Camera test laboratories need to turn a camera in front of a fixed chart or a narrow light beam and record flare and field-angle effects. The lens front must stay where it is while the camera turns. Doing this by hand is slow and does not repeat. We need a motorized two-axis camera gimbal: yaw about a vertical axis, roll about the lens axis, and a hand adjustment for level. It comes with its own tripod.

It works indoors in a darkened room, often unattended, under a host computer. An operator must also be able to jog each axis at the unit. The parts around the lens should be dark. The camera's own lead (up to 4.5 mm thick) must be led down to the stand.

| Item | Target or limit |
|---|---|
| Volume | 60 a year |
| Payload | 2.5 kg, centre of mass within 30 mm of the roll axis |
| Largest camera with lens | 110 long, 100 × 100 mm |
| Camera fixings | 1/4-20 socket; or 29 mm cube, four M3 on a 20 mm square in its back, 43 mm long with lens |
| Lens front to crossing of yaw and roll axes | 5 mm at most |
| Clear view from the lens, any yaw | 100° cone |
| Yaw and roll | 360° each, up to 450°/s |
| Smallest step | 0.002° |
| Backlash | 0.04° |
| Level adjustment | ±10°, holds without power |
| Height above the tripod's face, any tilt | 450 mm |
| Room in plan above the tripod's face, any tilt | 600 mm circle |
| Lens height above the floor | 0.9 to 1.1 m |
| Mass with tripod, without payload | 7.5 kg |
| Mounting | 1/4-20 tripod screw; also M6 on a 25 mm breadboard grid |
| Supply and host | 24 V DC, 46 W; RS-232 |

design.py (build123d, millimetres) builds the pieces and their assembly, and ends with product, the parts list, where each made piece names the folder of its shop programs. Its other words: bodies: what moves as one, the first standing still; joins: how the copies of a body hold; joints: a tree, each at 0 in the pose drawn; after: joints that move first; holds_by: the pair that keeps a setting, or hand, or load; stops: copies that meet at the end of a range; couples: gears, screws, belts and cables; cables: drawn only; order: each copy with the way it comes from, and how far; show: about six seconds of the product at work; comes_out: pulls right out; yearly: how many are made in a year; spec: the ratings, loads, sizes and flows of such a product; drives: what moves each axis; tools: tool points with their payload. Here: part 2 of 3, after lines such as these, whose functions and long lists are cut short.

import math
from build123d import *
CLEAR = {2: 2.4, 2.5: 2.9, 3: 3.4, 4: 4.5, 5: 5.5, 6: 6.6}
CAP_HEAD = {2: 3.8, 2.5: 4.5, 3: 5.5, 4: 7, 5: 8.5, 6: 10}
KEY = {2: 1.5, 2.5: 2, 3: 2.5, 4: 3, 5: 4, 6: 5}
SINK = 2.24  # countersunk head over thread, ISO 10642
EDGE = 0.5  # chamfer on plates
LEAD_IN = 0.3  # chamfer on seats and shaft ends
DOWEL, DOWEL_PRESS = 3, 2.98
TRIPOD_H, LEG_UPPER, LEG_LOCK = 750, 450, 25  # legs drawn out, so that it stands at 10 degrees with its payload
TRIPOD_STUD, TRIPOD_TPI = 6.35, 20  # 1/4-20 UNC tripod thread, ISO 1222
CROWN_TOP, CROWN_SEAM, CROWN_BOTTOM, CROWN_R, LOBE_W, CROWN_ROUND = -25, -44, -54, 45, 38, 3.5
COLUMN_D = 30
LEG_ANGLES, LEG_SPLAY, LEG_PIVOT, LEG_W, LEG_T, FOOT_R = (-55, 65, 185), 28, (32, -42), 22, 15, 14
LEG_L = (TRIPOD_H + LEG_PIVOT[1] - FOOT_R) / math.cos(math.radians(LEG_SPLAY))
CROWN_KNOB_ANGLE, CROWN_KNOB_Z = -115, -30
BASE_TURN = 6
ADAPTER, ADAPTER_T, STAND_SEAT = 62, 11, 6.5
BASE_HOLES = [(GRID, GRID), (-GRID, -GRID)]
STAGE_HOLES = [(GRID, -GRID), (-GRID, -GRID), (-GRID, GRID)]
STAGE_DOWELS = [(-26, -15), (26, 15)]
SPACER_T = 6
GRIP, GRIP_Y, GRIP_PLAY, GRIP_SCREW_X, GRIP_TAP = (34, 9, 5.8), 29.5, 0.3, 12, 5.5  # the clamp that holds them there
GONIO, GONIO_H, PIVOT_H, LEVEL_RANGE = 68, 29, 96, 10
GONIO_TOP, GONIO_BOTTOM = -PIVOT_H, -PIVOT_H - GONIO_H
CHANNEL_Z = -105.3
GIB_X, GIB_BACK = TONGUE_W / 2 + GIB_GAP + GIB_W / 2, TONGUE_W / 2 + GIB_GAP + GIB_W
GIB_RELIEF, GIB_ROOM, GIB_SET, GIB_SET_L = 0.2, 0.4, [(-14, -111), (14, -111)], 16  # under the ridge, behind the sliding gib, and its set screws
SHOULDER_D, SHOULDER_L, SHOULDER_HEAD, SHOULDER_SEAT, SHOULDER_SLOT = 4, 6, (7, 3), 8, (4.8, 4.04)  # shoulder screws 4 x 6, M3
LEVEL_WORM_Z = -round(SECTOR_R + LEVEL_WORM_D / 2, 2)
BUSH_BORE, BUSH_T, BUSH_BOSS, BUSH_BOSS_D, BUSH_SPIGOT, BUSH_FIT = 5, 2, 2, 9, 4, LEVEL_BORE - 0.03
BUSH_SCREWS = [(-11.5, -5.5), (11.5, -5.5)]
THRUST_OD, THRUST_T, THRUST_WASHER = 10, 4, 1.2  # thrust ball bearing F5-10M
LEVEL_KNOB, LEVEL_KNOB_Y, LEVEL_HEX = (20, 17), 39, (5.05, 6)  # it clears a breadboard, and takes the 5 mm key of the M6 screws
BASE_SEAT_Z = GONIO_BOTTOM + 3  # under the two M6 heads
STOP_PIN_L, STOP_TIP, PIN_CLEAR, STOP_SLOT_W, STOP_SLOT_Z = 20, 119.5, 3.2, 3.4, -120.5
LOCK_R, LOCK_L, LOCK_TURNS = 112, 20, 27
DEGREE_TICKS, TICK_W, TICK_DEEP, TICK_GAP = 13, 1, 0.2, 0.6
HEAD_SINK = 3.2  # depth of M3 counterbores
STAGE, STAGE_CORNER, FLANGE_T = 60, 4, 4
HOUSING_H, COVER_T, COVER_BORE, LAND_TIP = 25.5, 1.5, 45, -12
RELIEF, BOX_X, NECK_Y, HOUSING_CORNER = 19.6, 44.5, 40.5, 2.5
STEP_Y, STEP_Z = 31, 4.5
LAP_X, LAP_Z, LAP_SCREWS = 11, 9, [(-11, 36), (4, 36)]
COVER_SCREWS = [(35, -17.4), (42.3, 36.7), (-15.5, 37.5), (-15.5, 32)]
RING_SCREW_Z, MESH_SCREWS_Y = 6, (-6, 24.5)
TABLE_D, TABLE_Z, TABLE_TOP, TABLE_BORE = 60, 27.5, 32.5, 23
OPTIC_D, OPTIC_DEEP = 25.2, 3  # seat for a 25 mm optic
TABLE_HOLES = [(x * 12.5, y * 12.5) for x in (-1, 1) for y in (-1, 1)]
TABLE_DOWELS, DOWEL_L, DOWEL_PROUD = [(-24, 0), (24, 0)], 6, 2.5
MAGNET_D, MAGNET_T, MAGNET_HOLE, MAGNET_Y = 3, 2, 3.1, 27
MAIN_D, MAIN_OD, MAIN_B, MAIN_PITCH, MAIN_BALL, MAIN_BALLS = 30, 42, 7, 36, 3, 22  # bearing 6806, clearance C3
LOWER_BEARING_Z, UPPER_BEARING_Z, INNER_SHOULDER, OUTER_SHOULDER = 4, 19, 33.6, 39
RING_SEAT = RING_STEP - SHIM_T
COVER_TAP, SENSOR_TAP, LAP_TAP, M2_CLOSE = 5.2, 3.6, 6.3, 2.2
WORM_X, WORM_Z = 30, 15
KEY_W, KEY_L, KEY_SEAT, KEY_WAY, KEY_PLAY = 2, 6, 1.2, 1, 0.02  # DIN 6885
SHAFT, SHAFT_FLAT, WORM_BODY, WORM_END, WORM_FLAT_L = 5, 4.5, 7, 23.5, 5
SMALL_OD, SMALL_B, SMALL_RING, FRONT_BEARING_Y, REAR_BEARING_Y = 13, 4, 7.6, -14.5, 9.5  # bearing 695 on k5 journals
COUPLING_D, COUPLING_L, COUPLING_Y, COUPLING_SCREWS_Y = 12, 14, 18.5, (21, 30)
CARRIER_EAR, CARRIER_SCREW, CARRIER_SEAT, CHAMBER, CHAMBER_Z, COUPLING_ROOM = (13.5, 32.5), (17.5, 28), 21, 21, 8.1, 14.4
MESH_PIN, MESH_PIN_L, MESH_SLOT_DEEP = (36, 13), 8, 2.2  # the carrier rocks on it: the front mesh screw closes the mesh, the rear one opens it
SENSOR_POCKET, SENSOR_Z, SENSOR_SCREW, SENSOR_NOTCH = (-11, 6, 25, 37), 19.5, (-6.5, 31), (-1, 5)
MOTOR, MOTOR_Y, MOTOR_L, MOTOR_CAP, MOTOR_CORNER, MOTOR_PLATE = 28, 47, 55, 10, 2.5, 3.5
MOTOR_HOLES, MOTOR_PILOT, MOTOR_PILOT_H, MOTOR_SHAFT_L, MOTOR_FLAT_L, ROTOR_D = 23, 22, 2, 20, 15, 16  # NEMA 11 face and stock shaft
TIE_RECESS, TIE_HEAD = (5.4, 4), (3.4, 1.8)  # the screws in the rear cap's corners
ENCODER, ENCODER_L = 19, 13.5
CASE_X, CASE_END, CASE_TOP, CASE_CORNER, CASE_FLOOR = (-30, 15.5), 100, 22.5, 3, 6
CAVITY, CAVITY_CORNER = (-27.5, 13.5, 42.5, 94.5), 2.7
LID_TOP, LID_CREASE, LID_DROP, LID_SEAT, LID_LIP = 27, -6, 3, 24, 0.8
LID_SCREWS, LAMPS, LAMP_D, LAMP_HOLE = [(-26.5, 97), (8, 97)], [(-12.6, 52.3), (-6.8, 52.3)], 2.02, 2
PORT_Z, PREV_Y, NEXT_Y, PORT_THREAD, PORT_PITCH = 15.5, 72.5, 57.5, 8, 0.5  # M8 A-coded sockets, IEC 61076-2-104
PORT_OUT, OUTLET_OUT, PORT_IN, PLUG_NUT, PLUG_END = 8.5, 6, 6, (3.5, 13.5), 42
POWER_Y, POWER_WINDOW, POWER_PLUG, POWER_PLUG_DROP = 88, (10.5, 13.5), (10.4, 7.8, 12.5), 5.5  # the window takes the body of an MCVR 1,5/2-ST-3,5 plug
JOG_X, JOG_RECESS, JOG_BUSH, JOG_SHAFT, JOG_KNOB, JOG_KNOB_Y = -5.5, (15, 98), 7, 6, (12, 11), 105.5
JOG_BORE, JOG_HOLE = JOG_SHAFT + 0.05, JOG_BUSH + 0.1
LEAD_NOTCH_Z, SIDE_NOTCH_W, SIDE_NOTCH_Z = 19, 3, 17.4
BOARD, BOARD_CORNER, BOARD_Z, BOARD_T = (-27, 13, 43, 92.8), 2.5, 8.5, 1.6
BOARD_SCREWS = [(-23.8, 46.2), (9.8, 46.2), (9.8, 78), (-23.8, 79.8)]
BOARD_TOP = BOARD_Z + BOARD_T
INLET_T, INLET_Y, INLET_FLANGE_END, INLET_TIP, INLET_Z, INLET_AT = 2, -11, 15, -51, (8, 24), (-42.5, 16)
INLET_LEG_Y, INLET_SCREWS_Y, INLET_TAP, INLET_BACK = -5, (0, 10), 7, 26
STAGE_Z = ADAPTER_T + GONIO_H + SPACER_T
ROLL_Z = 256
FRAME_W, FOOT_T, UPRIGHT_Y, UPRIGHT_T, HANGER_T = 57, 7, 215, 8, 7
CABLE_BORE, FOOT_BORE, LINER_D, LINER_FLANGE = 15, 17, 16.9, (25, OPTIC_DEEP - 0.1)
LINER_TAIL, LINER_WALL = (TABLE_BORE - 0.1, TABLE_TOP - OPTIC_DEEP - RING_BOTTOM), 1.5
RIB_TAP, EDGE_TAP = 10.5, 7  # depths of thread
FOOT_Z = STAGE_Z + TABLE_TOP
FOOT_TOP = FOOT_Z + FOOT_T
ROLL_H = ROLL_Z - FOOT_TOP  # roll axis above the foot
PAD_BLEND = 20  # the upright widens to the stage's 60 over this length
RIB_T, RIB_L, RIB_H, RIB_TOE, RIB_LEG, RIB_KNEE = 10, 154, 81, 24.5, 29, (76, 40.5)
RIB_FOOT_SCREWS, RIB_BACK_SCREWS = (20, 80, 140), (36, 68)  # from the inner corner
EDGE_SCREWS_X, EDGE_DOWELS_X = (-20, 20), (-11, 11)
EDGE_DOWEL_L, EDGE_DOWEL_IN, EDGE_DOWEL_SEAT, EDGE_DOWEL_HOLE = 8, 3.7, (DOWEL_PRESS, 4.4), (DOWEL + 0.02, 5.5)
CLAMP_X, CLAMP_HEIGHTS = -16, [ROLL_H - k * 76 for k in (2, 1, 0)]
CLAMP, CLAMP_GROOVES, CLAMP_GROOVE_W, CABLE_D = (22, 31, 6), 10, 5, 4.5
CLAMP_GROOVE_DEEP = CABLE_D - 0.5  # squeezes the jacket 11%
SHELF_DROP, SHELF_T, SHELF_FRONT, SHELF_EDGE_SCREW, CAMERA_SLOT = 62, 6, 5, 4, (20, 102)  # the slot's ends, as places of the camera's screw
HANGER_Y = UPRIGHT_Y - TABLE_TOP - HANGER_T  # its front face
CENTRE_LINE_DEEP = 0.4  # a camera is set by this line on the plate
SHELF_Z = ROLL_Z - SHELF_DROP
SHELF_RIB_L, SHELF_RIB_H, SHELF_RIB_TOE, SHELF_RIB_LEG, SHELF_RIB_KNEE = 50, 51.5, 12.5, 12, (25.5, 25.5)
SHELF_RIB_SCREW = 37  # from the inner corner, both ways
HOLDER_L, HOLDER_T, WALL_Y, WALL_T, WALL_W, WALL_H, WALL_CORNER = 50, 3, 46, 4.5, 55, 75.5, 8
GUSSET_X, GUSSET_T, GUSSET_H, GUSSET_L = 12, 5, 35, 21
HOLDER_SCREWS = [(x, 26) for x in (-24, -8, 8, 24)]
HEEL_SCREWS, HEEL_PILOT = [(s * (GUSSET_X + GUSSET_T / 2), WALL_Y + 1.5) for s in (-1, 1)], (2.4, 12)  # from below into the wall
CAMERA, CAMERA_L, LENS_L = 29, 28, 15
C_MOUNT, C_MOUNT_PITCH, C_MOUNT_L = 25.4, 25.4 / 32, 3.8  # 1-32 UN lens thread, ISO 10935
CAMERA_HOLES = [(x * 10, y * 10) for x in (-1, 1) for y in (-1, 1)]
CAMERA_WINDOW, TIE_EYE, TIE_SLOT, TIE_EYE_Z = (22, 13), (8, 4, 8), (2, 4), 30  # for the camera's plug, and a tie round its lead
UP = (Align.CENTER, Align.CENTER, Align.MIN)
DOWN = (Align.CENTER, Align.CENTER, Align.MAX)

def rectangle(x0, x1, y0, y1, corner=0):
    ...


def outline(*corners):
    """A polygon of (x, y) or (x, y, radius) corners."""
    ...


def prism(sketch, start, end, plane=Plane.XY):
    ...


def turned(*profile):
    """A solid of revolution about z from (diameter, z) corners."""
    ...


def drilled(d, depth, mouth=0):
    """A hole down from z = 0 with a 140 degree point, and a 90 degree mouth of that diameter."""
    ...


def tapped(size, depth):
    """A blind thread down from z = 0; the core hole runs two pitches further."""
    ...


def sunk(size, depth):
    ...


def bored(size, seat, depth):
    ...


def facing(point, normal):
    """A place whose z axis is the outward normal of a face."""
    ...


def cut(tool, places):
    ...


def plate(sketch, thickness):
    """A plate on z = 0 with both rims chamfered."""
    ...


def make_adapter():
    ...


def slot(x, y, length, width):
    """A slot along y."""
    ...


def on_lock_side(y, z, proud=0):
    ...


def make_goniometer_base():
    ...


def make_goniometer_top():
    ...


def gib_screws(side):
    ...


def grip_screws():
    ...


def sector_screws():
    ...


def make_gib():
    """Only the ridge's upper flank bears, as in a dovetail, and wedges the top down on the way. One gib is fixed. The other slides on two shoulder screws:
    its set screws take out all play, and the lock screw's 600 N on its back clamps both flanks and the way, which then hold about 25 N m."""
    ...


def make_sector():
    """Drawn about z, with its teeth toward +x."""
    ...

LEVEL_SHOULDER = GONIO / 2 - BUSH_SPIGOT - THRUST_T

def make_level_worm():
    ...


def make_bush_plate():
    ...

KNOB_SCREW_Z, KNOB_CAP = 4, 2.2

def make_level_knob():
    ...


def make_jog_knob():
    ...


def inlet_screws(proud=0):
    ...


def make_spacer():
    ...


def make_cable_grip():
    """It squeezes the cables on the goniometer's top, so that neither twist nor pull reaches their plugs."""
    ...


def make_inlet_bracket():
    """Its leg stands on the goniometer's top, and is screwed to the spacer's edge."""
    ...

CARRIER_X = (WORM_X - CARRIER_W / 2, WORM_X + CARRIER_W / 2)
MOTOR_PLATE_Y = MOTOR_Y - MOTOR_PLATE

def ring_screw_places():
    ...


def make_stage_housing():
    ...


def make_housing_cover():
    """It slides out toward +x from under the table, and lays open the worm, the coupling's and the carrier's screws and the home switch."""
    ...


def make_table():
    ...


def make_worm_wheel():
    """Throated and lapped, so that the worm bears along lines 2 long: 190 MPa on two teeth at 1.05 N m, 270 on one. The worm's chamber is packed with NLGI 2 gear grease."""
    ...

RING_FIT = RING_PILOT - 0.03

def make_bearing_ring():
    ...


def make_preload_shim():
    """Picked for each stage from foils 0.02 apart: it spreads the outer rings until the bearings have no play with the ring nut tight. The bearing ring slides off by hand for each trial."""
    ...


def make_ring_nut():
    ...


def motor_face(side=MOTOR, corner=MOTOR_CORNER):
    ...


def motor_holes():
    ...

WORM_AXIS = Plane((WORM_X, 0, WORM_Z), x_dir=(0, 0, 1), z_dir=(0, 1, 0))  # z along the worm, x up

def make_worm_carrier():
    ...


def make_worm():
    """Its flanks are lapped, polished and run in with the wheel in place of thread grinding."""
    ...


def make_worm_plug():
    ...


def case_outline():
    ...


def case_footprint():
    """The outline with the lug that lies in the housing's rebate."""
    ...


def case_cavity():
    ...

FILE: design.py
def under_board():
    """The cavity's lowest part; four pads are left for the board's screws."""
    (x0, x1, y0, y1), r, pad = CAVITY, CAVITY_CORNER, 2.6
    (left, near), (right, _), (_, far_right), (_, far_left) = BOARD_SCREWS
    a, b = left + pad, right - pad
    return outline((a, y0, r), (b, y0, r), (b, near + pad, 2), (x1, near + pad, r), (x1, far_right - pad, r), (b, far_right - pad, 2), (b, far_right + pad, 2), (x1, far_right + pad, r), (x1, y1, r),
                   (x0, y1, r), (x0, far_left + pad, r), (a, far_left + pad, 2), (a, far_left - pad, 2), (x0, far_left - pad, r), (x0, near + pad, r), (a, near + pad, 2))


POWER_Z = BOARD_TOP + 3.6


def power_window():
    """(y, z) in the case's outer wall."""
    (w, h), middle = POWER_WINDOW, POWER_Z - POWER_PLUG_DROP + POWER_PLUG[2] / 2
    return rectangle(POWER_Y - w / 2, POWER_Y + w / 2, middle - h / 2, middle + h / 2, 1.6)


def lead_notch():
    middle, width = SENSOR_NOTCH
    return rectangle(middle - width / 2, middle + width / 2, NECK_Y - 3, CAVITY[2] + 3)


ENCODER_LEAD_X, MOTOR_LEAD_Y = CAVITY[1] - SIDE_NOTCH_W / 2, CAVITY[3] - SIDE_NOTCH_W / 2


def side_notches():
    """For the encoder's and the motor's sleeved leads, which are laid in with their plugs on; the lid shuts them."""
    _, x1, _, y1 = CAVITY
    return [rectangle(x1 - SIDE_NOTCH_W, x1, y1 - 6, CASE_END + 3), rectangle(x1 - 6, CASE_X[1] + 3, y1 - SIDE_NOTCH_W, y1)]


def make_controller_case():
    x0 = CASE_X[0]
    with BuildPart() as case:
        add(prism(case_footprint(), STEP_Z, LAP_Z))
        add(prism(case_outline(), LAP_Z, CASE_TOP))
        add(prism(case_cavity(), BOARD_Z, CASE_TOP), mode=Mode.SUBTRACT)
        add(prism(under_board(), CASE_FLOOR, BOARD_Z), mode=Mode.SUBTRACT)
        add(prism(lead_notch(), LEAD_NOTCH_Z, CASE_TOP), mode=Mode.SUBTRACT)
        for notch in side_notches():
            add(prism(notch, SIDE_NOTCH_Z, CASE_TOP), mode=Mode.SUBTRACT)
        add(prism(power_window(), x0, CAVITY[0] + 1, Plane.YZ), mode=Mode.SUBTRACT)
        cut(drilled(2, 5), [(x, y, BOARD_Z) for x, y in BOARD_SCREWS])
        cut(tapped(2, COVER_TAP), [(x, y, CASE_TOP) for x, y in LID_SCREWS])
        cut(sunk(3, LAP_Z - STEP_Z), [facing((x, y, STEP_Z), (0, 0, -1)) for x, y in LAP_SCREWS])
        cut(drilled(PORT_THREAD, 3), [facing((x0, y, PORT_Z), (-1, 0, 0)) for y in (PREV_Y, NEXT_Y)])
        cut(drilled(JOG_HOLE, 3), [facing((JOG_X, CASE_END, PORT_Z), (0, 1, 0))])
    return case.part


def lid_lip(inside=0):
    x0, x1, y0, y1 = CAVITY
    gap = 0.1 + inside
    return rectangle(x0 + gap, x1 - gap, y0 + gap, y1 - gap, CAVITY_CORNER + 0.5)


LID_SLOPE = math.degrees(math.atan(LID_DROP / (LID_CREASE - CASE_X[0])))
LID_ROOM = (1.5, CASE_TOP + 0.5)  # width of the lip, height of the ceiling


def make_controller_lid():
    with BuildPart() as lid:
        add(prism(case_outline(), CASE_TOP, LID_TOP))
        add(prism(outline((CASE_X[0], LID_TOP - LID_DROP), (LID_CREASE, LID_TOP), (CASE_X[0], LID_TOP)), -CASE_END, 0, Plane.XZ), mode=Mode.SUBTRACT)
        add(prism(lid_lip(), CASE_TOP - LID_LIP, CASE_TOP))
        add(prism(lid_lip(LID_ROOM[0]), CASE_TOP - LID_LIP, LID_ROOM[1]), mode=Mode.SUBTRACT)
        with Locations((0, 0, LID_TOP)):
            cut(bored(2, LID_TOP - LID_SEAT, 6), LID_SCREWS)
            cut(drilled(LAMP_HOLE, 6), LAMPS)
    return lid.part


def make_controller_board():
    with BuildPart() as board:
        add(prism(rectangle(*BOARD, BOARD_CORNER), 0, BOARD_T))
        with Locations(*BOARD_SCREWS):
            Hole(M2_CLOSE / 2)
    return board.part


# ======== Frame

def round_ended(length):
    """A bar with a round end about the origin and a square one at y = length."""
    with BuildSketch(mode=Mode.PRIVATE) as sketch:
        Circle(FRAME_W / 2)
        add(rectangle(-FRAME_W / 2, FRAME_W / 2, 0, length))
    return sketch.sketch


DOWEL_HOLE = (DOWEL + 0.02, 4)


def table_seat(thickness):
    """Four countersunk holes from above and two dowel holes from below."""
    cut(sunk(5, thickness), [(x, y, thickness) for x, y in TABLE_HOLES])
    cut(drilled(*DOWEL_HOLE, DOWEL + 2 * LEAD_IN), [facing((x, y, 0), (0, 0, -1)) for x, y in TABLE_DOWELS])


def foot_rib_screws():
    return [(0, UPRIGHT_Y - d) for d in RIB_FOOT_SCREWS]


def foot_edge_screws():
    return [(x, UPRIGHT_Y + UPRIGHT_T / 2 - 0.5) for x in EDGE_SCREWS_X]


def foot_dowels():
    return [(x, UPRIGHT_Y + UPRIGHT_T / 2) for x in EDGE_DOWELS_X]


def make_arm_foot():
    with BuildPart() as foot:
        add(plate(round_ended(UPRIGHT_Y + UPRIGHT_T), FOOT_T))
        table_seat(FOOT_T)
        cut(drilled(FOOT_BORE, FOOT_T, FOOT_BORE + 2 * LEAD_IN), [(0, 0, FOOT_T), facing((0, 0, 0), (0, 0, -1))])
        cut(drilled(*EDGE_DOWEL_SEAT, DOWEL + 2 * LEAD_IN), [(x, y, FOOT_T) for x, y in foot_dowels()])
        cut(sunk(5, FOOT_T), [facing((x, y, 0), (0, 0, -1)) for x, y in foot_rib_screws()])
        cut(sunk(3, FOOT_T), [facing((x, y, 0), (0, 0, -1)) for x, y in foot_edge_screws()])
    return foot.part


LINER_L = OPTIC_DEEP + FOOT_T


def liner_tail():
    """(diameter, z) from the tail's end: the outside up to the flange, and the bore."""
    c, e, (d, length), (flange, t) = LEAD_IN, EDGE, LINER_TAIL, LINER_FLANGE
    bore = d - 2 * LINER_WALL
    return [(d - 2 * c, -length), (d, c - length), (d, 0), (flange, 0), (flange, t)], [(bore + 2 * e, -length), (bore, e - length), (bore, -6), (CABLE_BORE, -1)]


def liner_sleeve():
    """(diameter, z) from the top down to the flange."""
    return [(LINER_D - 2 * LEAD_IN, LINER_L), (LINER_D, LINER_L - LEAD_IN), (LINER_D, LINER_FLANGE[1])]


def make_cable_liner():
    """It lines the whole bore and stands out of the hub's end; its flange lies in the table's optic seat, shut in by the foot."""
    outside, bore = liner_tail()
    return turned(*outside, *reversed(liner_sleeve()), (CABLE_BORE + 2 * LEAD_IN, LINER_L), (CABLE_BORE, LINER_L - LEAD_IN), *reversed(bore))


def upright_outline():
    w, s, pad = FRAME_W / 2, STAGE / 2, ROLL_H - STAGE / 2
    right = [(w, 0), (w, pad - PAD_BLEND, 50), (s, pad, 50), (s, pad + STAGE, 1)]
    return outline(*right, *[(-c[0], *c[1:]) for c in reversed(right)])


def upright_tapped():
    return {6: [(x, ROLL_H + y) for x, y in STAGE_HOLES], 5: [(CLAMP_X, h) for h in CLAMP_HEIGHTS]}


def upright_dowels():
    return [(x, ROLL_H + y, UPRIGHT_T) for x, y in STAGE_DOWELS]


def make_upright():
    """Drawn lying on its back, with its foot at y = 0."""
    with BuildPart() as upright:
        add(plate(upright_outline(), UPRIGHT_T))
        for size, places in upright_tapped().items():
            with Locations(*places):
                Hole(size / 2)
        cut(drilled(*EDGE_DOWEL_SEAT, DOWEL + 2 * LEAD_IN), upright_dowels())
        cut(sunk(5, UPRIGHT_T), [facing((0, h, 0), (0, 0, -1)) for h in RIB_BACK_SCREWS])
        cut(tapped(3, EDGE_TAP), upright_edge_holes(foot_edge_screws()))
        cut(drilled(*EDGE_DOWEL_HOLE, DOWEL + 2 * LEAD_IN), upright_edge_holes(foot_dowels()))
    return upright.part


def upright_edge_holes(on_foot):
    return [facing((x, 0, UPRIGHT_Y + UPRIGHT_T - y), (0, -1, 0)) for x, y in on_foot]


def rib_outline(length, height, toe, leg, knee):
    """An L with a sloped knee; its outer corner is the origin."""
    return outline((0, 0), (length, 0), (length, toe), (knee[0], toe, 6.5), (leg, knee[1], 6.5), (leg, height), (0, height))


def arm_rib_outline():
    return rib_outline(RIB_L, RIB_H, RIB_TOE, RIB_LEG, RIB_KNEE)


def shelf_rib_outline():
    return rib_outline(SHELF_RIB_L, SHELF_RIB_H, SHELF_RIB_TOE, SHELF_RIB_LEG, SHELF_RIB_KNEE)


def rib_holes(along_foot, along_back):
    return [facing((d, 0, RIB_T / 2), (0, -1, 0)) for d in along_foot] + [facing((0, h, RIB_T / 2), (-1, 0, 0)) for h in along_back]


def make_arm_rib():
    with BuildPart() as rib:
        add(plate(arm_rib_outline(), RIB_T))
        cut(tapped(5, RIB_TAP), rib_holes(RIB_FOOT_SCREWS, RIB_BACK_SCREWS))
    return rib.part


def make_shelf_rib():
    with BuildPart() as rib:
        add(plate(shelf_rib_outline(), RIB_T))
        cut(drilled(CLEAR[5], SHELF_RIB_TOE), rib_holes([SHELF_RIB_SCREW], [SHELF_RIB_SCREW]))
    return rib.part


def make_hanger():
    """Drawn lying on its back about the roll axis, with its foot toward +y."""
    with BuildPart() as hanger:
        add(plate(round_ended(SHELF_DROP), HANGER_T))
        table_seat(HANGER_T)
        with Locations((0, SHELF_DROP - SHELF_RIB_SCREW)):
            Hole(5 / 2)
        cut(tapped(3, EDGE_TAP), hanger_edge_holes(shelf_edge_screws()))
        cut(drilled(*EDGE_DOWEL_HOLE, DOWEL + 2 * LEAD_IN), hanger_edge_holes(shelf_dowels()))
    return hanger.part


def hanger_edge_holes(on_plate):
    return [facing((-x, SHELF_DROP, SHELF_BACK - y), (0, 1, 0)) for x, y in on_plate]


SHELF_BACK = HANGER_Y + HANGER_T


def camera_plate_outline():
    """With the slot that passes a 1/4-20 camera screw."""
    first, last = CAMERA_SLOT
    with BuildSketch(mode=Mode.PRIVATE) as sketch:
        add(rectangle(-FRAME_W / 2, FRAME_W / 2, SHELF_FRONT, SHELF_BACK, 1))
        add(slot(0, (first + last) / 2, last - first + CLEAR[6], CLEAR[6]), mode=Mode.SUBTRACT)
    return sketch.sketch


def shelf_edge_screws():
    return [(x, SHELF_BACK - SHELF_EDGE_SCREW) for x in EDGE_SCREWS_X]


def shelf_dowels():
    return [(x, HANGER_Y + HANGER_T / 2) for x in EDGE_DOWELS_X]


def heel_holes():
    return [facing((x, y, 0), (0, 0, -1)) for x, y in HEEL_SCREWS]


CENTRE_LINE = (SHELF_FRONT - TICK_W, HANGER_Y - SHELF_RIB_L)


def shelf_through_holes():
    """Diameter and places of the holder's and the rib's threads."""
    return {"holder": (4, HOLDER_SCREWS), "rib": (5, [(0, HANGER_Y - SHELF_RIB_SCREW)])}


def make_camera_plate():
    with BuildPart() as shelf:
        add(plate(camera_plate_outline(), SHELF_T))
        add(prism(slot(0, sum(CENTRE_LINE) / 2, CENTRE_LINE[1] - CENTRE_LINE[0] + TICK_W, TICK_W), SHELF_T - CENTRE_LINE_DEEP, SHELF_T), mode=Mode.SUBTRACT)
        for d, places in shelf_through_holes().values():  # their mouths are broken on the underside, where a hand holds the shelf
            cut(drilled(d, SHELF_T, d + 2 * LEAD_IN), [facing((x, y, 0), (0, 0, -1)) for x, y in places])
        cut(drilled(*EDGE_DOWEL_SEAT, DOWEL + 2 * LEAD_IN), [(x, y, SHELF_T) for x, y in shelf_dowels()])
        cut(sunk(3, SHELF_T), [facing((x, y, 0), (0, 0, -1)) for x, y in shelf_edge_screws()])
        cut(bored(3, HEAD_SINK, SHELF_T), heel_holes())
    return shelf.part


def make_camera_holder():
    with BuildPart() as holder:
        add(prism(rectangle(-FRAME_W / 2, FRAME_W / 2, SHELF_FRONT, SHELF_FRONT + HOLDER_L, 1), 0, HOLDER_T))
        add(prism(outline((-WALL_W / 2, 0), (WALL_W / 2, 0), (WALL_W / 2, WALL_H, WALL_CORNER), (-WALL_W / 2, WALL_H, WALL_CORNER)), -WALL_Y - WALL_T, -WALL_Y, Plane.XZ))
        gusset = outline((WALL_Y - GUSSET_L, HOLDER_T), (WALL_Y, HOLDER_T), (WALL_Y, HOLDER_T + GUSSET_H))
        for x in (GUSSET_X, -GUSSET_X - GUSSET_T):
            add(prism(gusset, x, x + GUSSET_T, Plane.YZ))
        with BuildSketch(Plane.XZ.offset(-WALL_Y)), Locations((0, SHELF_DROP)):
            RectangleRounded(*CAMERA_WINDOW, 2)
        extrude(amount=-WALL_T, mode=Mode.SUBTRACT)
        with Locations((0, WALL_Y + WALL_T, TIE_EYE_Z)):
            Box(*TIE_EYE, align=(Align.CENTER, Align.MIN, Align.CENTER))
            Box(TIE_EYE[0], *TIE_SLOT, align=(Align.CENTER, Align.MIN, Align.CENTER), mode=Mode.SUBTRACT)
        cut(drilled(CLEAR[4], HOLDER_T), [(x, y, HOLDER_T) for x, y in HOLDER_SCREWS])
        cut(drilled(*HEEL_PILOT), heel_holes())
        cut(drilled(CLEAR[3], WALL_T), [facing((x, WALL_Y, SHELF_DROP + z), (0, -1, 0)) for x, z in CAMERA_HOLES])
    return holder.part


def clamp_outline():
    return rectangle(-CLAMP[0] / 2, CLAMP[0] / 2, -CLAMP[1] / 2, CLAMP[1] / 2, 2)


def clamp_grooves():
    return [rectangle(-CLAMP[0], CLAMP[0], y - CLAMP_GROOVE_W / 2, y + CLAMP_GROOVE_W / 2) for y in (-CLAMP_GROOVES, CLAMP_GROOVES)]


def make_cable_clamp():
    with BuildPart() as clamp:
        add(prism(clamp_outline(), 0, CLAMP[2]))
        for groove in clamp_grooves():
            add(prism(groove, 0, CLAMP_GROOVE_DEEP), mode=Mode.SUBTRACT)
        Hole(CLEAR[5] / 2)
    return clamp.part


# ======== Bought parts

def hex_socket(across, top, depth):
    with BuildSketch(Plane.XY.offset(top)) as socket:
        RegularPolygon(across / 2, 6, major_radius=False)
    extrude(socket.sketch, amount=-depth, mode=Mode.SUBTRACT)


def shank(size, length):
    return [(size, size / 10 - length), (0.8 * size, -length), (0, -length)]


def make_cap_screw(size, length):
    head = CAP_HEAD[size]
    with BuildPart() as screw:
        add(turned((0, size), (0.9 * head, size), (head, 0.9 * size), (head, 0), (size, 0), *shank(size, length)))
        hex_socket(KEY[size], size, 0.55 * size)
    return screw.part


def make_sunk_screw(size, length):
    with BuildPart() as screw:
        add(turned((0, 0), (SINK * size, 0), (size, (1 - SINK) * size / 2), *shank(size, length)))
        hex_socket({3: 2, 5: 3}[size], 0, 0.44 * size)
    return screw.part


def make_button_screw(size, length):
    with BuildPart() as screw:
        add(turned((0, 0), (size, 0), *shank(size, length)))
        with BuildSketch(Plane.XZ):
            with BuildLine():
                Polyline((0.45 * size, 0.55 * size), (0, 0.55 * size), (0, 0), (0.95 * size, 0), (0.95 * size, 0.08 * size))
                RadiusArc((0.45 * size, 0.55 * size), (0.95 * size, 0.08 * size), size)
            make_face()
        revolve(axis=Axis.Z)
        hex_socket({3: 2, 4: 2.5}[size], 0.55 * size, 0.33 * size)
    return screw.part


def make_tapping_screw(length):
    """Pan head, 2.9, with a cross recess."""
    with BuildPart() as screw:
        add(turned((0, 2.4), (3.6, 2.4), (5.5, 1.4), (5.5, 0), (2.9, 0), (2.9, 2.3 - length), (0.6, -length), (0, -length)))
        with Locations((0, 0, 2.4)), PolarLocations(0, 2, angular_range=180):
            Box(3, 0.6, 1.4, align=DOWN, mode=Mode.SUBTRACT)
    return screw.part


def make_set_screw(size, length):
    with BuildPart() as screw:
        add(turned((0, 0), (size, 0), *shank(size, length)))
        hex_socket(size / 2, 0, 0.5 * size)
    return screw.part


def make_shoulder_screw():
    """z = 0 is the end of its shoulder."""
    (head, high), neck = SHOULDER_HEAD, (2.2, -1.5)
    top = SHOULDER_L + high
    with BuildPart() as screw:
        add(turned((0, top), (head - 2 * LEAD_IN, top), (head, top - LEAD_IN), (head, SHOULDER_L), (SHOULDER_D, SHOULDER_L), (SHOULDER_D, 0), (neck[0], 0), neck, (3, neck[1]), *shank(3, 7)))
        hex_socket(2, top, 1.5)
    return screw.part


def make_dowel(length):
    c = LEAD_IN
    return turned((0, 0), (DOWEL - 2 * c, 0), (DOWEL, c), (DOWEL, length - c), (DOWEL - 2 * c, length), (0, length))


def make_lock_screw():
    """DIN 464 thumb screw M4."""
    with BuildPart() as screw:
        add(turned((0, 9.5), (15, 9.5), (16, 9), (16, 6.5), (15, 6), (8, 6), (8, 0), (4, 0), *shank(4, LOCK_L)))
        with Locations((0, 0, 8)), PolarLocations(8, 36):
            Box(0.6, 0.6, 4, rotation=(0, 0, 45), mode=Mode.SUBTRACT)
    return screw.part


def tube(bore, outside, start, end):
    return turned((bore, start), (outside, start), (outside, end), (bore, end))


def make_thrust_seat():
    """The standing washer, with the balls in their cage."""
    with BuildPart() as seat:
        add(tube(BUSH_BORE + 0.2, THRUST_OD, THRUST_T - THRUST_WASHER, THRUST_T))
        add(tube(BUSH_BORE + 1, THRUST_OD - 1, THRUST_WASHER, THRUST_T - THRUST_WASHER))
    return seat.part


def make_thrust_washer():
    return tube(BUSH_BORE, THRUST_OD - 0.2, 0, THRUST_WASHER)


def main_ring(bore, outside):
    with BuildPart() as ring:
        with BuildSketch(Plane.XZ) as section:
            add(rectangle(bore / 2, outside / 2, 0, MAIN_B))
            chamfer(section.vertices(), LEAD_IN)
            with Locations((MAIN_PITCH / 2, MAIN_B / 2)):
                Circle(0.52 * MAIN_BALL, mode=Mode.SUBTRACT)
        revolve(axis=Axis.Z)
    return ring.part


def make_main_outer_ring():
    return main_ring(MAIN_PITCH + 0.6 * MAIN_BALL, MAIN_OD)


def make_main_inner_ring():
    return main_ring(MAIN_D, MAIN_PITCH - 0.6 * MAIN_BALL)


def make_main_balls():
    with BuildPart() as balls:
        add(tube(MAIN_PITCH - 1, MAIN_PITCH + 1, MAIN_B / 2 - 0.6, MAIN_B / 2 + 1.8))  # the cage
        with Locations((0, 0, MAIN_B / 2)), PolarLocations(MAIN_PITCH / 2, MAIN_BALLS):
            Sphere(MAIN_BALL / 2)
    return balls.part


def make_worm_outer_ring():
    c = LEAD_IN
    return turned((SMALL_RING + 0.1, 0), (SMALL_OD - 2 * c, 0), (SMALL_OD, c), (SMALL_OD, SMALL_B - c), (SMALL_OD - 2 * c, SMALL_B), (SMALL_RING + 0.1, SMALL_B))


def make_worm_inner_ring():
    return tube(SHAFT, SMALL_RING, 0, SMALL_B)


def make_key():
    with BuildPart() as key:
        with BuildSketch():
            SlotOverall(KEY_L, KEY_W)
        extrude(amount=KEY_W)
    return key.part


def make_magnet():
    return turned((0, 0), (MAGNET_D, 0), (MAGNET_D, MAGNET_T), (0, MAGNET_T))


def make_coupling():
    """Beam coupling along the worm's axis."""
    middle = COUPLING_Y + COUPLING_L / 2
    with BuildPart() as coupling:
        add(tube(SHAFT + 0.02, COUPLING_D, COUPLING_Y, COUPLING_Y + COUPLING_L))
        for k in range(3):
            with Locations(Pos(0, 0, middle + k - 1) * Rot(0, 0, 120 * k) * Pos(2, 0)):
                Box(COUPLING_D - 2, COUPLING_D, 0.3, mode=Mode.SUBTRACT)
        cut(drilled(3, COUPLING_D / 2 - 1), [facing((COUPLING_D / 2, 0, y), (1, 0, 0)) for y in COUPLING_SCREWS_Y])
    return coupling.part


MOTOR_END = MOTOR_Y + MOTOR_L


def make_motor_front_cap():
    with BuildPart() as cap:
        add(prism(motor_face(corner=0.8), MOTOR_Y, MOTOR_Y + MOTOR_CAP))
        add(tube(SHAFT, MOTOR_PILOT, MOTOR_Y - MOTOR_PILOT_H, MOTOR_Y))
        Hole(SHAFT / 2 + 0.05)
        cut(drilled(2.5, 4), [facing((x, y, MOTOR_Y), (0, 0, -1)) for x, y in motor_holes()])
    return cap.part


def make_motor_stator():
    start, end = MOTOR_Y + MOTOR_CAP, MOTOR_END - MOTOR_CAP
    with BuildPart() as stator:
        add(prism(motor_face(), start, end))
        Hole(ROTOR_D / 2 + 0.15)
    return stator.part


def make_motor_rear_cap():
    (side, depth), (head, high) = TIE_RECESS, TIE_HEAD
    with BuildPart() as cap:
        add(prism(motor_face(), MOTOR_END - MOTOR_CAP, MOTOR_END))
        Hole(SHAFT / 2 + 0.05)
        with Locations(*[(x, y, MOTOR_END - depth) for x, y in motor_holes()]):
            Box(side, side, depth, align=UP, mode=Mode.SUBTRACT)
            Cylinder(head / 2, high, align=UP)
            with Locations((0, 0, high)), PolarLocations(0, 2, angular_range=180):
                Box(2.4, 0.5, 1, align=DOWN, mode=Mode.SUBTRACT)
    return cap.part


def make_motor_rotor():
    """With its shaft and the encoder's disc."""
    tip, start, end, disc = MOTOR_Y - MOTOR_SHAFT_L, MOTOR_Y + MOTOR_CAP + 0.5, MOTOR_END - MOTOR_CAP - 0.5, MOTOR_END + 6
    with BuildPart() as rotor:
        add(turned((0, tip), (SHAFT - 2 * LEAD_IN, tip), (SHAFT, tip + LEAD_IN), (SHAFT, start), (ROTOR_D, start), (ROTOR_D, end), (SHAFT, end), (SHAFT, disc), (14, disc), (14, disc + 0.6),
                   (SHAFT, disc + 0.6), (SHAFT, disc + 3), (0, disc + 3)))
        add(prism(rectangle(SHAFT_FLAT - SHAFT / 2, SHAFT, -SHAFT, SHAFT), tip, tip + MOTOR_FLAT_L), mode=Mode.SUBTRACT)
    return rotor.part


def make_motor_encoder():
    half, end = ENCODER / 2, MOTOR_END + ENCODER_L
    with BuildPart() as encoder:
        add(prism(rectangle(-half, half, -half + 1, half, 1.5), MOTOR_END, end))
        add(prism(outline((-half - 3, MOTOR_END), (-half + 1, MOTOR_END), (-half + 1, end - 1)), -6, 6, Plane.YZ))  # the lead's plug
        add(turned((0, MOTOR_END), (15, MOTOR_END), (15, end - 2), (0, end - 2)), mode=Mode.SUBTRACT)
    return encoder.part


HOME_BOARD_T = 1


def make_home_switch():
    x0, x1, y0, y1 = SENSOR_POCKET
    with BuildPart() as switch:
        add(prism(rectangle(x0 + 0.5, x1 - 0.5, y0 + 0.3, y1 - 3, 2), 0, HOME_BOARD_T))
        with Locations((0, MAGNET_Y + 0.5, 0)):
            Box(4, 3, HOUSING_H - SENSOR_Z - 0.5, align=UP)
        with Locations(SENSOR_SCREW):
            Hole(M2_CLOSE / 2)
    return switch.part


def hexagon(across, start, end):
    with BuildPart(mode=Mode.PRIVATE) as part:
        with BuildSketch(Plane.XY.offset(start)):
            RegularPolygon(across / 2, 6, major_radius=False)
        extrude(amount=end - start)
    return part.part


def m8_pins(back, collar):
    """A male socket that ends at z = back, with its hexagon from z = collar."""
    with BuildPart(mode=Mode.PRIVATE) as socket:
        add(turned((0, back), (PORT_THREAD, back), (PORT_THREAD, PORT_OUT), (6, PORT_OUT), (6, 2), (0, 2)))
        add(hexagon(10, collar, collar + 2))
        with Locations((0, 0, 2)), PolarLocations(1.75, 4, 45):
            Cylinder(0.5, 5.5, align=UP)
    return socket.part


def make_m8_socket():
    return m8_pins(-PORT_IN, 0)


INLET_SEAT = -INLET_T - 2


def inlet_tail():
    """The moulding grips this collar."""
    return turned(*[(d, INLET_SEAT - z) for d, z in ((0, 0), (5.5, 0), (5.5, 3), (7, 3), (7, 5), (0, 5))])


def make_inlet_socket():
    """A bulkhead socket, moulded on its lead."""
    with BuildPart() as socket:
        add(m8_pins(INLET_SEAT, INLET_SEAT))
        add(inlet_tail())
    return socket.part


def make_inlet_moulding():
    with BuildPart() as moulding:
        add(turned((0, INLET_SEAT), (9, INLET_SEAT), (9, 12 - INLET_BACK), (8, 2 - INLET_BACK), (6, -INLET_BACK), (0, -INLET_BACK)))
        add(inlet_tail(), mode=Mode.SUBTRACT)
    return moulding.part


def make_m8_outlet():
    with BuildPart() as outlet:
        add(turned((0, -PORT_IN), (PORT_THREAD, -PORT_IN), (PORT_THREAD, 0), (9.6, 0), (9.6, OUTLET_OUT), (PORT_THREAD, OUTLET_OUT), (PORT_THREAD, 2), (5.4, 2), (5.4, OUTLET_OUT - 1), (0, OUTLET_OUT - 1)))
        add(hexagon(10, 0, 2))
        with Locations((0, 0, OUTLET_OUT - 1)), PolarLocations(1.75, 4, 45):
            Cylinder(0.5, 3, align=DOWN, mode=Mode.SUBTRACT)
    return outlet.part


def make_m8_nut():
    with BuildPart() as nut:
        add(hexagon(10, 0, 2))
        Hole(PORT_THREAD / 2)
    return nut.part


def make_m8_cap():
    start = PLUG_NUT[0] - 1
    return turned((PORT_THREAD, start), (10.5, start), (10.5, PORT_OUT + 1), (9, PORT_OUT + 2), (0, PORT_OUT + 2), (0, PORT_OUT + 0.6), (PORT_THREAD, PORT_OUT + 0.6))


def coupling_ring(start, *mouth):
    end = PLUG_NUT[1]
    with BuildPart(mode=Mode.PRIVATE) as ring:
        add(turned((PORT_THREAD, start), (9.4, start), (10, start + 0.3), (10, end - 0.3), (9.4, end), (6.5, end), *mouth))
        with Locations((0, 0, end - 3.5)), PolarLocations(5, 24):
            Box(0.4, 0.4, 5, rotation=(0, 0, 45), mode=Mode.SUBTRACT)
    return ring.part


def make_m8_plug_nut():
    return coupling_ring(PLUG_NUT[0], (6.5, PORT_OUT + 1), (PORT_THREAD, PORT_OUT + 1))


def make_m8_plug_screw():
    return coupling_ring(OUTLET_OUT, (6.5, PLUG_NUT[0] - 1), (PORT_THREAD, PLUG_NUT[0] - 1))


def make_m8_plug_body():
    start, end = PORT_OUT + 1, PLUG_NUT[1]
    return turned((0, start), (6.5, start), (6.5, end), (9, end), (9, PLUG_END - 12), (8, PLUG_END - 2), (6, PLUG_END), (0, PLUG_END))


POWER_MOUTH = BOARD[0] - 0.2


def make_power_header():
    with BuildPart() as header:
        add(prism(rectangle(POWER_MOUTH, POWER_MOUTH + 9.2, POWER_Y - 4.2, POWER_Y + 4.2), BOARD_TOP, POWER_Z + 3.6))
        add(prism(rectangle(POWER_MOUTH, POWER_MOUTH + 6.5, POWER_Y - 3.5, POWER_Y + 3.5), POWER_Z - 2.7, POWER_Z + 2.7), mode=Mode.SUBTRACT)
    return header.part


POWER_PLUG_X = CASE_X[0] - 4


def make_power_plug():
    (length, width, height), low = POWER_PLUG, POWER_Z - POWER_PLUG_DROP
    with BuildPart() as plug:
        add(prism(rectangle(POWER_MOUTH, POWER_MOUTH + 6.5, POWER_Y - 3.52, POWER_Y + 3.52), POWER_Z - 2.7, POWER_Z + 2.7))
        add(prism(rectangle(POWER_MOUTH - length, POWER_MOUTH, POWER_Y - width / 2, POWER_Y + width / 2), low, low + height))
        cut(drilled(2.6, 1), [facing((POWER_MOUTH - length, POWER_Y + y, POWER_Z), (-1, 0, 0)) for y in (-1.75, 1.75)])
    return plug.part


JOG_WALL = CASE_END - JOG_RECESS[1]
JOG_TIP = JOG_KNOB_Y + 7.5 - JOG_RECESS[1]


def make_jog_encoder():
    """9 mm encoder with a push switch; z = 0 is its seat behind the panel."""
    with BuildPart() as body:
        Box(9.5, 9.5, 4.5, align=DOWN)
        add(tube(5, JOG_BUSH, 0, JOG_WALL + 4.5))
    return body.part


def make_jog_shaft():
    neck = JOG_WALL + 4.7
    with BuildPart() as shaft:
        add(turned((0, 0.05), (4.95, 0.05), (4.95, neck), (JOG_SHAFT, neck), (JOG_SHAFT, JOG_TIP - LEAD_IN), (JOG_SHAFT - 2 * LEAD_IN, JOG_TIP), (0, JOG_TIP)))
        add(prism(rectangle(SHAFT_FLAT - JOG_SHAFT / 2, JOG_SHAFT, -JOG_SHAFT, JOG_SHAFT), JOG_TIP - 6.5, JOG_TIP), mode=Mode.SUBTRACT)
    return shaft.part


def make_jog_nut():
    with BuildPart() as nut:
        add(tube(JOG_BUSH, 12, 0, 0.6))
        add(hexagon(10, 0.6, 3))
        Hole(JOG_BUSH / 2)
    return nut.part


def make_light_pipe():
    return turned((0, BOARD_TOP + 1.5), (LAMP_D, BOARD_TOP + 1.5), (LAMP_D, LID_TOP - 0.6), (LAMP_D - 0.8, LID_TOP - 0.2), (0, LID_TOP - 0.2))


def make_camera():
    """Its back lies on z = 0, and it looks along +z."""
    with BuildPart() as camera:
        add(prism(rectangle(-CAMERA / 2, CAMERA / 2, -CAMERA / 2, CAMERA / 2, 1.5), 0, CAMERA_L - 4))
        add(prism(rectangle(0.4 - CAMERA / 2, CAMERA / 2 - 0.4, 0.4 - CAMERA / 2, CAMERA / 2 - 0.4, 1.5), CAMERA_L - 4, CAMERA_L - 3.4))
        add(prism(rectangle(-CAMERA / 2, CAMERA / 2, -CAMERA / 2, CAMERA / 2, 1.5), CAMERA_L - 3.4, CAMERA_L))
        cut(drilled(3, 5), [facing((x, y, 0), (0, 0, -1)) for x, y in CAMERA_HOLES])
        add(prism(rectangle(-6.2, 6.2, -1, 1, 0.4), 0, 5), mode=Mode.SUBTRACT)  # USB 3 micro-B socket
        cut(turned((0, 0), (3.6, 0), (3.6, -0.6), (0, -0.6)), [(1.2 * x, 1.2 * y, CAMERA_L) for x, y in CAMERA_HOLES])
        with Locations((0, 0, CAMERA_L)):
            Hole(C_MOUNT / 2, 6)
    return camera.part


def make_lens():
    return turned((0, -C_MOUNT_L), (C_MOUNT, -C_MOUNT_L), (C_MOUNT, 0), (27, 0), (27, 3), (23, 3), (23, 10), (20, 11), (18, LENS_L), (11, LENS_L), (7, LENS_L - 1.5), (0, LENS_L - 1.5))

def leg_place(angle):
    return Rot(0, 0, angle) * Pos(LEG_PIVOT[0], 0, LEG_PIVOT[1]) * Rot(0, -LEG_SPLAY, 0)


def leg_section(more=0):
    return rectangle(-LEG_T / 2 - more, LEG_T / 2 + more, -LEG_W / 2 - more, LEG_W / 2 + more, 4 + more)


def crown_outline(less=0):
    with BuildSketch(mode=Mode.PRIVATE) as sketch:
        Circle(25 - less)
        for angle in LEG_ANGLES:
            add(Rot(0, 0, angle) * rectangle(0, CROWN_R - less, less - LOBE_W / 2, LOBE_W / 2 - less, 6))
    return sketch.sketch


def make_tripod_crown():
    with BuildPart() as crown:
        add(prism(crown_outline(), CROWN_SEAM + 0.4, CROWN_TOP))
        fillet(crown.edges().group_by(Axis.Z)[-1], CROWN_ROUND)
        add(prism(crown_outline(0.6), CROWN_SEAM - 0.4, CROWN_SEAM + 0.4))
        add(prism(crown_outline(), CROWN_BOTTOM, CROWN_SEAM - 0.4))
        add(turned((0, CROWN_TOP), (43, CROWN_TOP), (38, -10), (0, -10)))
        Hole(COLUMN_D / 2)
        for angle in LEG_ANGLES:
            add(leg_place(angle) * prism(leg_section(), -40, 0), mode=Mode.SUBTRACT)
            add(Rot(0, 0, angle) * prism(rectangle(LEG_PIVOT[0], CROWN_R, -LEG_W / 2, LEG_W / 2), CROWN_BOTTOM, CROWN_SEAM + 6), mode=Mode.SUBTRACT)
    return crown.part


def make_tripod_column():
    return turned((0, 8), (TRIPOD_STUD - 1, 8), (TRIPOD_STUD, 7.5), (TRIPOD_STUD, 0), (36, 0), (36, -9), (34, -10), (COLUMN_D, -10), (COLUMN_D, -200), (COLUMN_D - 6, -204), (0, -204))


def make_tripod_knob():
    """The column's wing screw, along z from the crown's side."""
    with BuildPart() as wing:
        add(turned((0, 0), (9, 0), (9, 8), (17, 9), (17, 21), (13, 23), (0, 23)))
        add(prism(rectangle(-15, 15, -4.5, 4.5, 3), 9, 24))
    return wing.part


def make_tripod_leg():
    with BuildPart() as leg:
        add(prism(leg_section(), -LEG_UPPER, 0))
        add(prism(leg_section(2.5), -LEG_UPPER - LEG_LOCK, -LEG_UPPER))  # the lock of the lower section
        add(prism(leg_section(-2), FOOT_R + 6 - LEG_L, -LEG_UPPER - LEG_LOCK))
        with Locations(*[(LEG_T / 2, y, -10) for y in (-4, 4)]):
            Box(1, 1.2, LEG_UPPER - 15, align=DOWN, mode=Mode.SUBTRACT)
    return leg.part


def make_tripod_foot():
    with BuildPart() as foot:
        Sphere(FOOT_R)
        add(turned((0, 0), (2 * FOOT_R - 2, 0), (2 * FOOT_R - 4, FOOT_R + 6), (0, FOOT_R + 6)))
    return foot.part


# ======== Places

GIMBAL = Pos(0, 0, TRIPOD_H)
BASE = GIMBAL * Rot(0, 0, BASE_TURN)
PIVOT = BASE * Pos(0, 0, ADAPTER_T - GONIO_BOTTOM)
LEVEL_WORM = PIVOT * Location(Plane((0, 0, LEVEL_WORM_Z), x_dir=(0, 0, 1), z_dir=(0, 1, 0)))
BUSHES = [PIVOT * Location(Plane((0, s * GONIO / 2, LEVEL_WORM_Z), x_dir=(-s, 0, 0), z_dir=(0, s, 0))) for s in (-1, 1)]
LOWER = BASE * Pos(0, 0, STAGE_Z)
UPPER = GIMBAL * Pos(0, UPRIGHT_Y, ROLL_Z) * Rot(90, 0, 0)
STAGES = [LOWER, UPPER]
TABLES = [GIMBAL * Pos(0, 0, STAGE_Z), UPPER]
WORMS = [stage * Location(WORM_AXIS) for stage in STAGES]
JOGS = [stage * Location(Plane((JOG_X, JOG_RECESS[1], PORT_Z), x_dir=(0, 0, -1), z_dir=(0, 1, 0))) for stage in STAGES]
JOG_KNOBS = [jog * Pos(0, 0, JOG_KNOB_Y - JOG_RECESS[1]) for jog in JOGS]
PORTS = [stage * Location(Plane((CASE_X[0], y, PORT_Z), x_dir=(0, 1, 0), z_dir=(-1, 0, 0))) for stage in STAGES for y in (PREV_Y, NEXT_Y)]
INLET = LOWER * facing((INLET_AT[0], INLET_Y, INLET_AT[1]), (0, -1, 0))
FOOT = GIMBAL * Pos(0, 0, FOOT_Z)
UPRIGHT = GIMBAL * Pos(0, UPRIGHT_Y + UPRIGHT_T, FOOT_TOP) * Rot(90, 0, 0)
CLAMPS = [UPRIGHT * Pos(CLAMP_X, h) * Rot(180, 0, 0) for h in CLAMP_HEIGHTS]
HANGER = UPPER * Pos(0, 0, TABLE_TOP) * Rot(0, 0, 180)
SHELF = GIMBAL * Pos(0, 0, SHELF_Z)
CAMERA_BACK = GIMBAL * Pos(0, WALL_Y, ROLL_Z) * Rot(90, 0, 0)
FLIP = Rot(180, 0, 0)
SIDEWAYS = Rot(0, 90, 0)


def in_corner(y, z):
    """A rib's place: its outer corner at (y, z), its long leg toward -y."""
    return GIMBAL * Location(Plane((RIB_T / 2, y, z), x_dir=(0, -1, 0), z_dir=(-1, 0, 0)))


def copies(piece, frames, *places):
    """The piece at each place in each frame."""
    return [frame * (place if isinstance(place, Location) else Pos(*place)) * piece for frame in frames for place in places or [Location()]]


def at(points, z, turn=Location()):
    return [Pos(x, y, z) * turn for x, y in points]


if __name__ == "__main__":
    bearing_heights = [(0, 0, LOWER_BEARING_Z), (0, 0, UPPER_BEARING_Z)]
    worm_bearings = [(0, 0, FRONT_BEARING_Y), (0, 0, REAR_BEARING_Y)]
    legs = [GIMBAL * leg_place(angle) for angle in LEG_ANGLES]
    ring_screws = [stage * place * Pos(0, 0, 5 - (STAGE - RING_FIT) / 2) for stage in STAGES for place in ring_screw_places()]
    thrusts = [LEVEL_WORM * turn * Pos(0, 0, LEVEL_SHOULDER) for turn in (FLIP, Location())]
    flat = SHAFT_FLAT - SHAFT / 2
    assembly = Compound(children=[
        GIMBAL * make_tripod_crown(),  # Tripod crown-1
        GIMBAL * make_tripod_column(),  # Tripod column-1
        GIMBAL * Rot(0, 0, CROWN_KNOB_ANGLE) * Pos(25, 0, CROWN_KNOB_Z) * SIDEWAYS * make_tripod_knob(),  # Tripod knob-1
        *copies(make_tripod_leg(), legs),  # Tripod leg
        *copies(make_tripod_foot(), legs, (0, 0, -LEG_L)),  # Tripod foot
        BASE * make_adapter(),  # Adapter-1
        PIVOT * make_goniometer_base(),  # Goniometer base-1
        *copies(make_cap_screw(6, 12), [PIVOT], *at(BASE_HOLES, BASE_SEAT_Z)),  # Base screw
        LEVEL_WORM * make_level_worm(),  # Level worm-1
        *copies(make_thrust_seat(), thrusts),  # Thrust bearing seat
        *copies(make_thrust_washer(), thrusts),  # Thrust bearing washer
        *copies(make_bush_plate(), BUSHES),  # Bush plate
        *copies(make_cap_screw(3, 8), BUSHES, *at(BUSH_SCREWS, BUSH_T)),  # Bush screw
        LEVEL_WORM * Pos(0, 0, LEVEL_KNOB_Y) * make_level_knob(),  # Level knob-1
        LEVEL_WORM * Pos(flat + 8, 0, LEVEL_KNOB_Y + KNOB_SCREW_Z) * SIDEWAYS * make_set_screw(3, 8),  # Level knob screw-1
        PIVOT * make_goniometer_top(),  # Goniometer top-1
        *copies(make_gib(), [PIVOT], Rot(0, 0, 0), Rot(0, 0, 180)),  # Gib
        *copies(make_cap_screw(3, 12), [PIVOT], *at(gib_screws(1), GONIO_TOP - HEAD_SINK)),  # Gib screw
        *copies(make_shoulder_screw(), [PIVOT], *at(gib_screws(-1), CHANNEL_Z)),  # Gib shoulder screw
        *copies(make_set_screw(4, GIB_SET_L), [PIVOT], *[on_lock_side(y, z, GIB_BACK + GIB_SET_L - GONIO / 2) for y, z in GIB_SET]),  # Gib set screw
        PIVOT * SIDEWAYS * make_sector(),  # Sector-1
        *copies(make_cap_screw(3, 6), [PIVOT], *at(sector_screws(), GONIO_TOP - HEAD_SINK)),  # Sector screw
        PIVOT * Pos(GIB_X, 0, -STOP_TIP) * make_dowel(STOP_PIN_L),  # Stop pin-1
        PIVOT * on_lock_side(0, -LOCK_R, GIB_BACK + LOCK_L - GONIO / 2) * make_lock_screw(),  # Lock screw-1
        LOWER * Pos(0, 0, -SPACER_T) * make_spacer(),  # Spacer-1
        *copies(make_dowel(DOWEL_L + SPACER_T), [LOWER], *at(STAGE_DOWELS, DOWEL_PROUD - DOWEL_L - SPACER_T)),  # Lower stage dowel
        LOWER * Pos(0, 0, -SPACER_T) * make_cable_grip(),  # Cable grip-1
        *copies(make_sunk_screw(3, 10), [LOWER], *at(grip_screws(), GRIP[2] - SPACER_T - 0.05)),  # Grip screw
        *copies(make_cap_screw(6, 16), [LOWER], *at(STAGE_HOLES, FLANGE_T)),  # Lower stage screw
        LOWER * make_inlet_bracket(),  # Inlet bracket-1
        *copies(make_cap_screw(3, 8), [LOWER], *inlet_screws(INLET_T)),  # Inlet screw
        INLET * make_inlet_socket(),  # Inlet socket-1
        INLET * make_inlet_moulding(),  # Inlet moulding-1
        INLET * make_m8_nut(),  # Inlet nut-1
        *copies(make_m8_cap(), [INLET]),  # Inlet cap
        *copies(make_stage_housing(), STAGES),  # Stage housing
        *copies(make_housing_cover(), STAGES, (0, 0, HOUSING_H)),  # Housing cover
        *copies(make_cap_screw(2, 6), STAGES, *at(COVER_SCREWS, HOUSING_H + COVER_T)),  # Cover screw
        *copies(make_bearing_ring(), STAGES),  # Bearing ring
        *copies(make_preload_shim(), STAGES, (0, 0, RING_SEAT)),  # Preload shim
        *copies(make_set_screw(4, 5), ring_screws),  # Ring screw
        *copies(make_main_outer_ring(), STAGES, *bearing_heights),  # Main bearing outer ring
        *copies(make_main_balls(), STAGES, *bearing_heights),  # Main bearing balls
        *copies(make_main_inner_ring(), TABLES, *bearing_heights),  # Main bearing inner ring
        *copies(make_table(), TABLES),  # Table
        *copies(make_worm_wheel(), TABLES, (0, 0, WORM_Z)),  # Worm wheel
        *copies(make_key(), TABLES, Pos(MAIN_D / 2 - KEY_SEAT, 0, WORM_Z) * SIDEWAYS),  # Key
        *copies(make_ring_nut(), TABLES),  # Ring nut
        *copies(make_magnet(), TABLES, (0, MAGNET_Y, TABLE_Z)),  # Home magnet
        *copies(make_dowel(DOWEL_L), TABLES, *at(TABLE_DOWELS, TABLE_TOP + DOWEL_PROUD - DOWEL_L)),  # Table dowel
        *copies(make_sunk_screw(5, 12), TABLES, *at(TABLE_HOLES, TABLE_TOP + FOOT_T - 0.05)),  # Table screw
        *copies(make_home_switch(), STAGES, (0, 0, SENSOR_Z)),  # Home switch
        *copies(make_cap_screw(2, 4), STAGES, (*SENSOR_SCREW, SENSOR_Z + HOME_BOARD_T)),  # Home switch screw
        *copies(make_worm_carrier(), STAGES),  # Worm carrier
        *copies(make_dowel(MESH_PIN_L), STAGES, (*MESH_PIN, 0)),  # Mesh pin
        *copies(make_cap_screw(3, 20), STAGES, (*CARRIER_SCREW, CARRIER_SEAT)),  # Carrier screw
        *copies(make_set_screw(3, 5), STAGES, *[Pos(CARRIER_X[1] + 5, y, WORM_Z) * SIDEWAYS for y in MESH_SCREWS_Y]),  # Mesh screw
        *copies(make_worm(), WORMS),  # Worm
        *copies(make_worm_outer_ring(), WORMS, *worm_bearings),  # Worm bearing outer ring
        *copies(make_worm_inner_ring(), WORMS, *worm_bearings),  # Worm bearing inner ring
        *copies(make_worm_plug(), WORMS),  # Worm plug
        *copies(make_coupling(), WORMS),  # Coupling
        *copies(make_set_screw(3, 4), WORMS, *[Pos(flat + 4, 0, y) * SIDEWAYS for y in COUPLING_SCREWS_Y]),  # Coupling screw
        *copies(make_motor_front_cap(), WORMS),  # Motor front cap
        *copies(make_motor_stator(), WORMS),  # Motor stator
        *copies(make_motor_rear_cap(), WORMS),  # Motor rear cap
        *copies(make_motor_rotor(), WORMS),  # Motor rotor
        *copies(make_motor_encoder(), WORMS),  # Motor encoder
        *copies(make_cap_screw(2.5, 6), WORMS, *at(motor_holes(), MOTOR_PLATE_Y, FLIP)),  # Motor screw
        *copies(make_controller_case(), STAGES),  # Controller case
        *copies(make_sunk_screw(3, 10), STAGES, *at(LAP_SCREWS, STEP_Z + 0.05, FLIP)),  # Case screw
        *copies(make_controller_board(), STAGES, (0, 0, BOARD_Z)),  # Controller board
        *copies(make_cap_screw(2, 5), STAGES, *at(BOARD_SCREWS, BOARD_TOP)),  # Board screw
        *copies(make_power_header(), STAGES),  # Power header
        *copies(make_power_plug(), STAGES),  # Power plug
        *copies(make_m8_socket(), PORTS[::2]),  # M8 socket
        *copies(make_m8_outlet(), PORTS[1::2]),  # M8 outlet
        *copies(make_m8_plug_nut(), PORTS[::2]),  # M8 plug nut
        PORTS[1] * make_m8_plug_screw(),  # M8 plug screw-1
        *copies(make_m8_plug_body(), PORTS[:3]),  # M8 plug body
        *copies(make_jog_encoder(), JOGS),  # Jog encoder
        *copies(make_jog_shaft(), JOGS),  # Jog shaft
        *copies(make_jog_nut(), JOGS, (0, 0, JOG_WALL)),  # Jog nut
        *copies(make_jog_knob(), JOG_KNOBS),  # Jog knob
        *copies(make_set_screw(3, 4), JOG_KNOBS, Pos(SHAFT_FLAT - JOG_SHAFT / 2 + 4, 0, KNOB_SCREW_Z) * SIDEWAYS),  # Jog knob screw
        *copies(make_controller_lid(), STAGES),  # Controller lid
        *copies(make_light_pipe(), STAGES, *at(LAMPS, 0)),  # Light pipe
        *copies(make_cap_screw(2, 6), STAGES, *at(LID_SCREWS, LID_SEAT)),  # Lid screw
        FOOT * make_arm_foot(),  # Arm foot-1
        FOOT * Pos(0, 0, -OPTIC_DEEP) * make_cable_liner(),  # Cable liner-1
        *copies(make_dowel(EDGE_DOWEL_L), [GIMBAL], *at(foot_dowels(), FOOT_TOP - EDGE_DOWEL_IN), *at(shelf_dowels(), SHELF_Z - EDGE_DOWEL_IN)),  # Corner dowel
        UPRIGHT * make_upright(),  # Upright-1
        in_corner(UPRIGHT_Y, FOOT_TOP) * make_arm_rib(),  # Arm rib-1
        *copies(make_sunk_screw(5, 16), [FOOT], *at(foot_rib_screws(), 0.05, FLIP)),  # Arm rib screw
        *copies(make_sunk_screw(5, 16), [UPRIGHT], *at([(0, h) for h in RIB_BACK_SCREWS], 0.05, FLIP)),  # Arm rib screw
        *copies(make_sunk_screw(3, 12), [FOOT], *at(foot_edge_screws(), 0.05, FLIP)),  # Corner screw
        *copies(make_cap_screw(6, 12), [UPPER], *at(STAGE_HOLES, FLANGE_T)),  # Upper stage screw
        *copies(make_dowel(DOWEL_L), [UPPER], *at(STAGE_DOWELS, DOWEL_PROUD - DOWEL_L)),  # Upper stage dowel
        *copies(make_cable_clamp(), CLAMPS),  # Cable clamp
        *copies(make_cap_screw(5, 12), CLAMPS, (0, 0, CLAMP[2])),  # Clamp screw
        HANGER * make_hanger(),  # Hanger-1
        SHELF * Pos(0, 0, -SHELF_T) * make_camera_plate(),  # Camera plate-1
        in_corner(HANGER_Y, SHELF_Z) * make_shelf_rib(),  # Shelf rib-1
        *copies(make_sunk_screw(3, 12), [SHELF], *at(shelf_edge_screws(), 0.05 - SHELF_T, FLIP)),  # Corner screw
        *copies(make_cap_screw(5, 18), [SHELF], (0, HANGER_Y - SHELF_RIB_SCREW, SHELF_RIB_TOE), Pos(0, HANGER_Y - SHELF_RIB_LEG, SHELF_RIB_SCREW) * Rot(90, 0, 0)),  # Shelf rib screw
        SHELF * make_camera_holder(),  # Camera holder-1
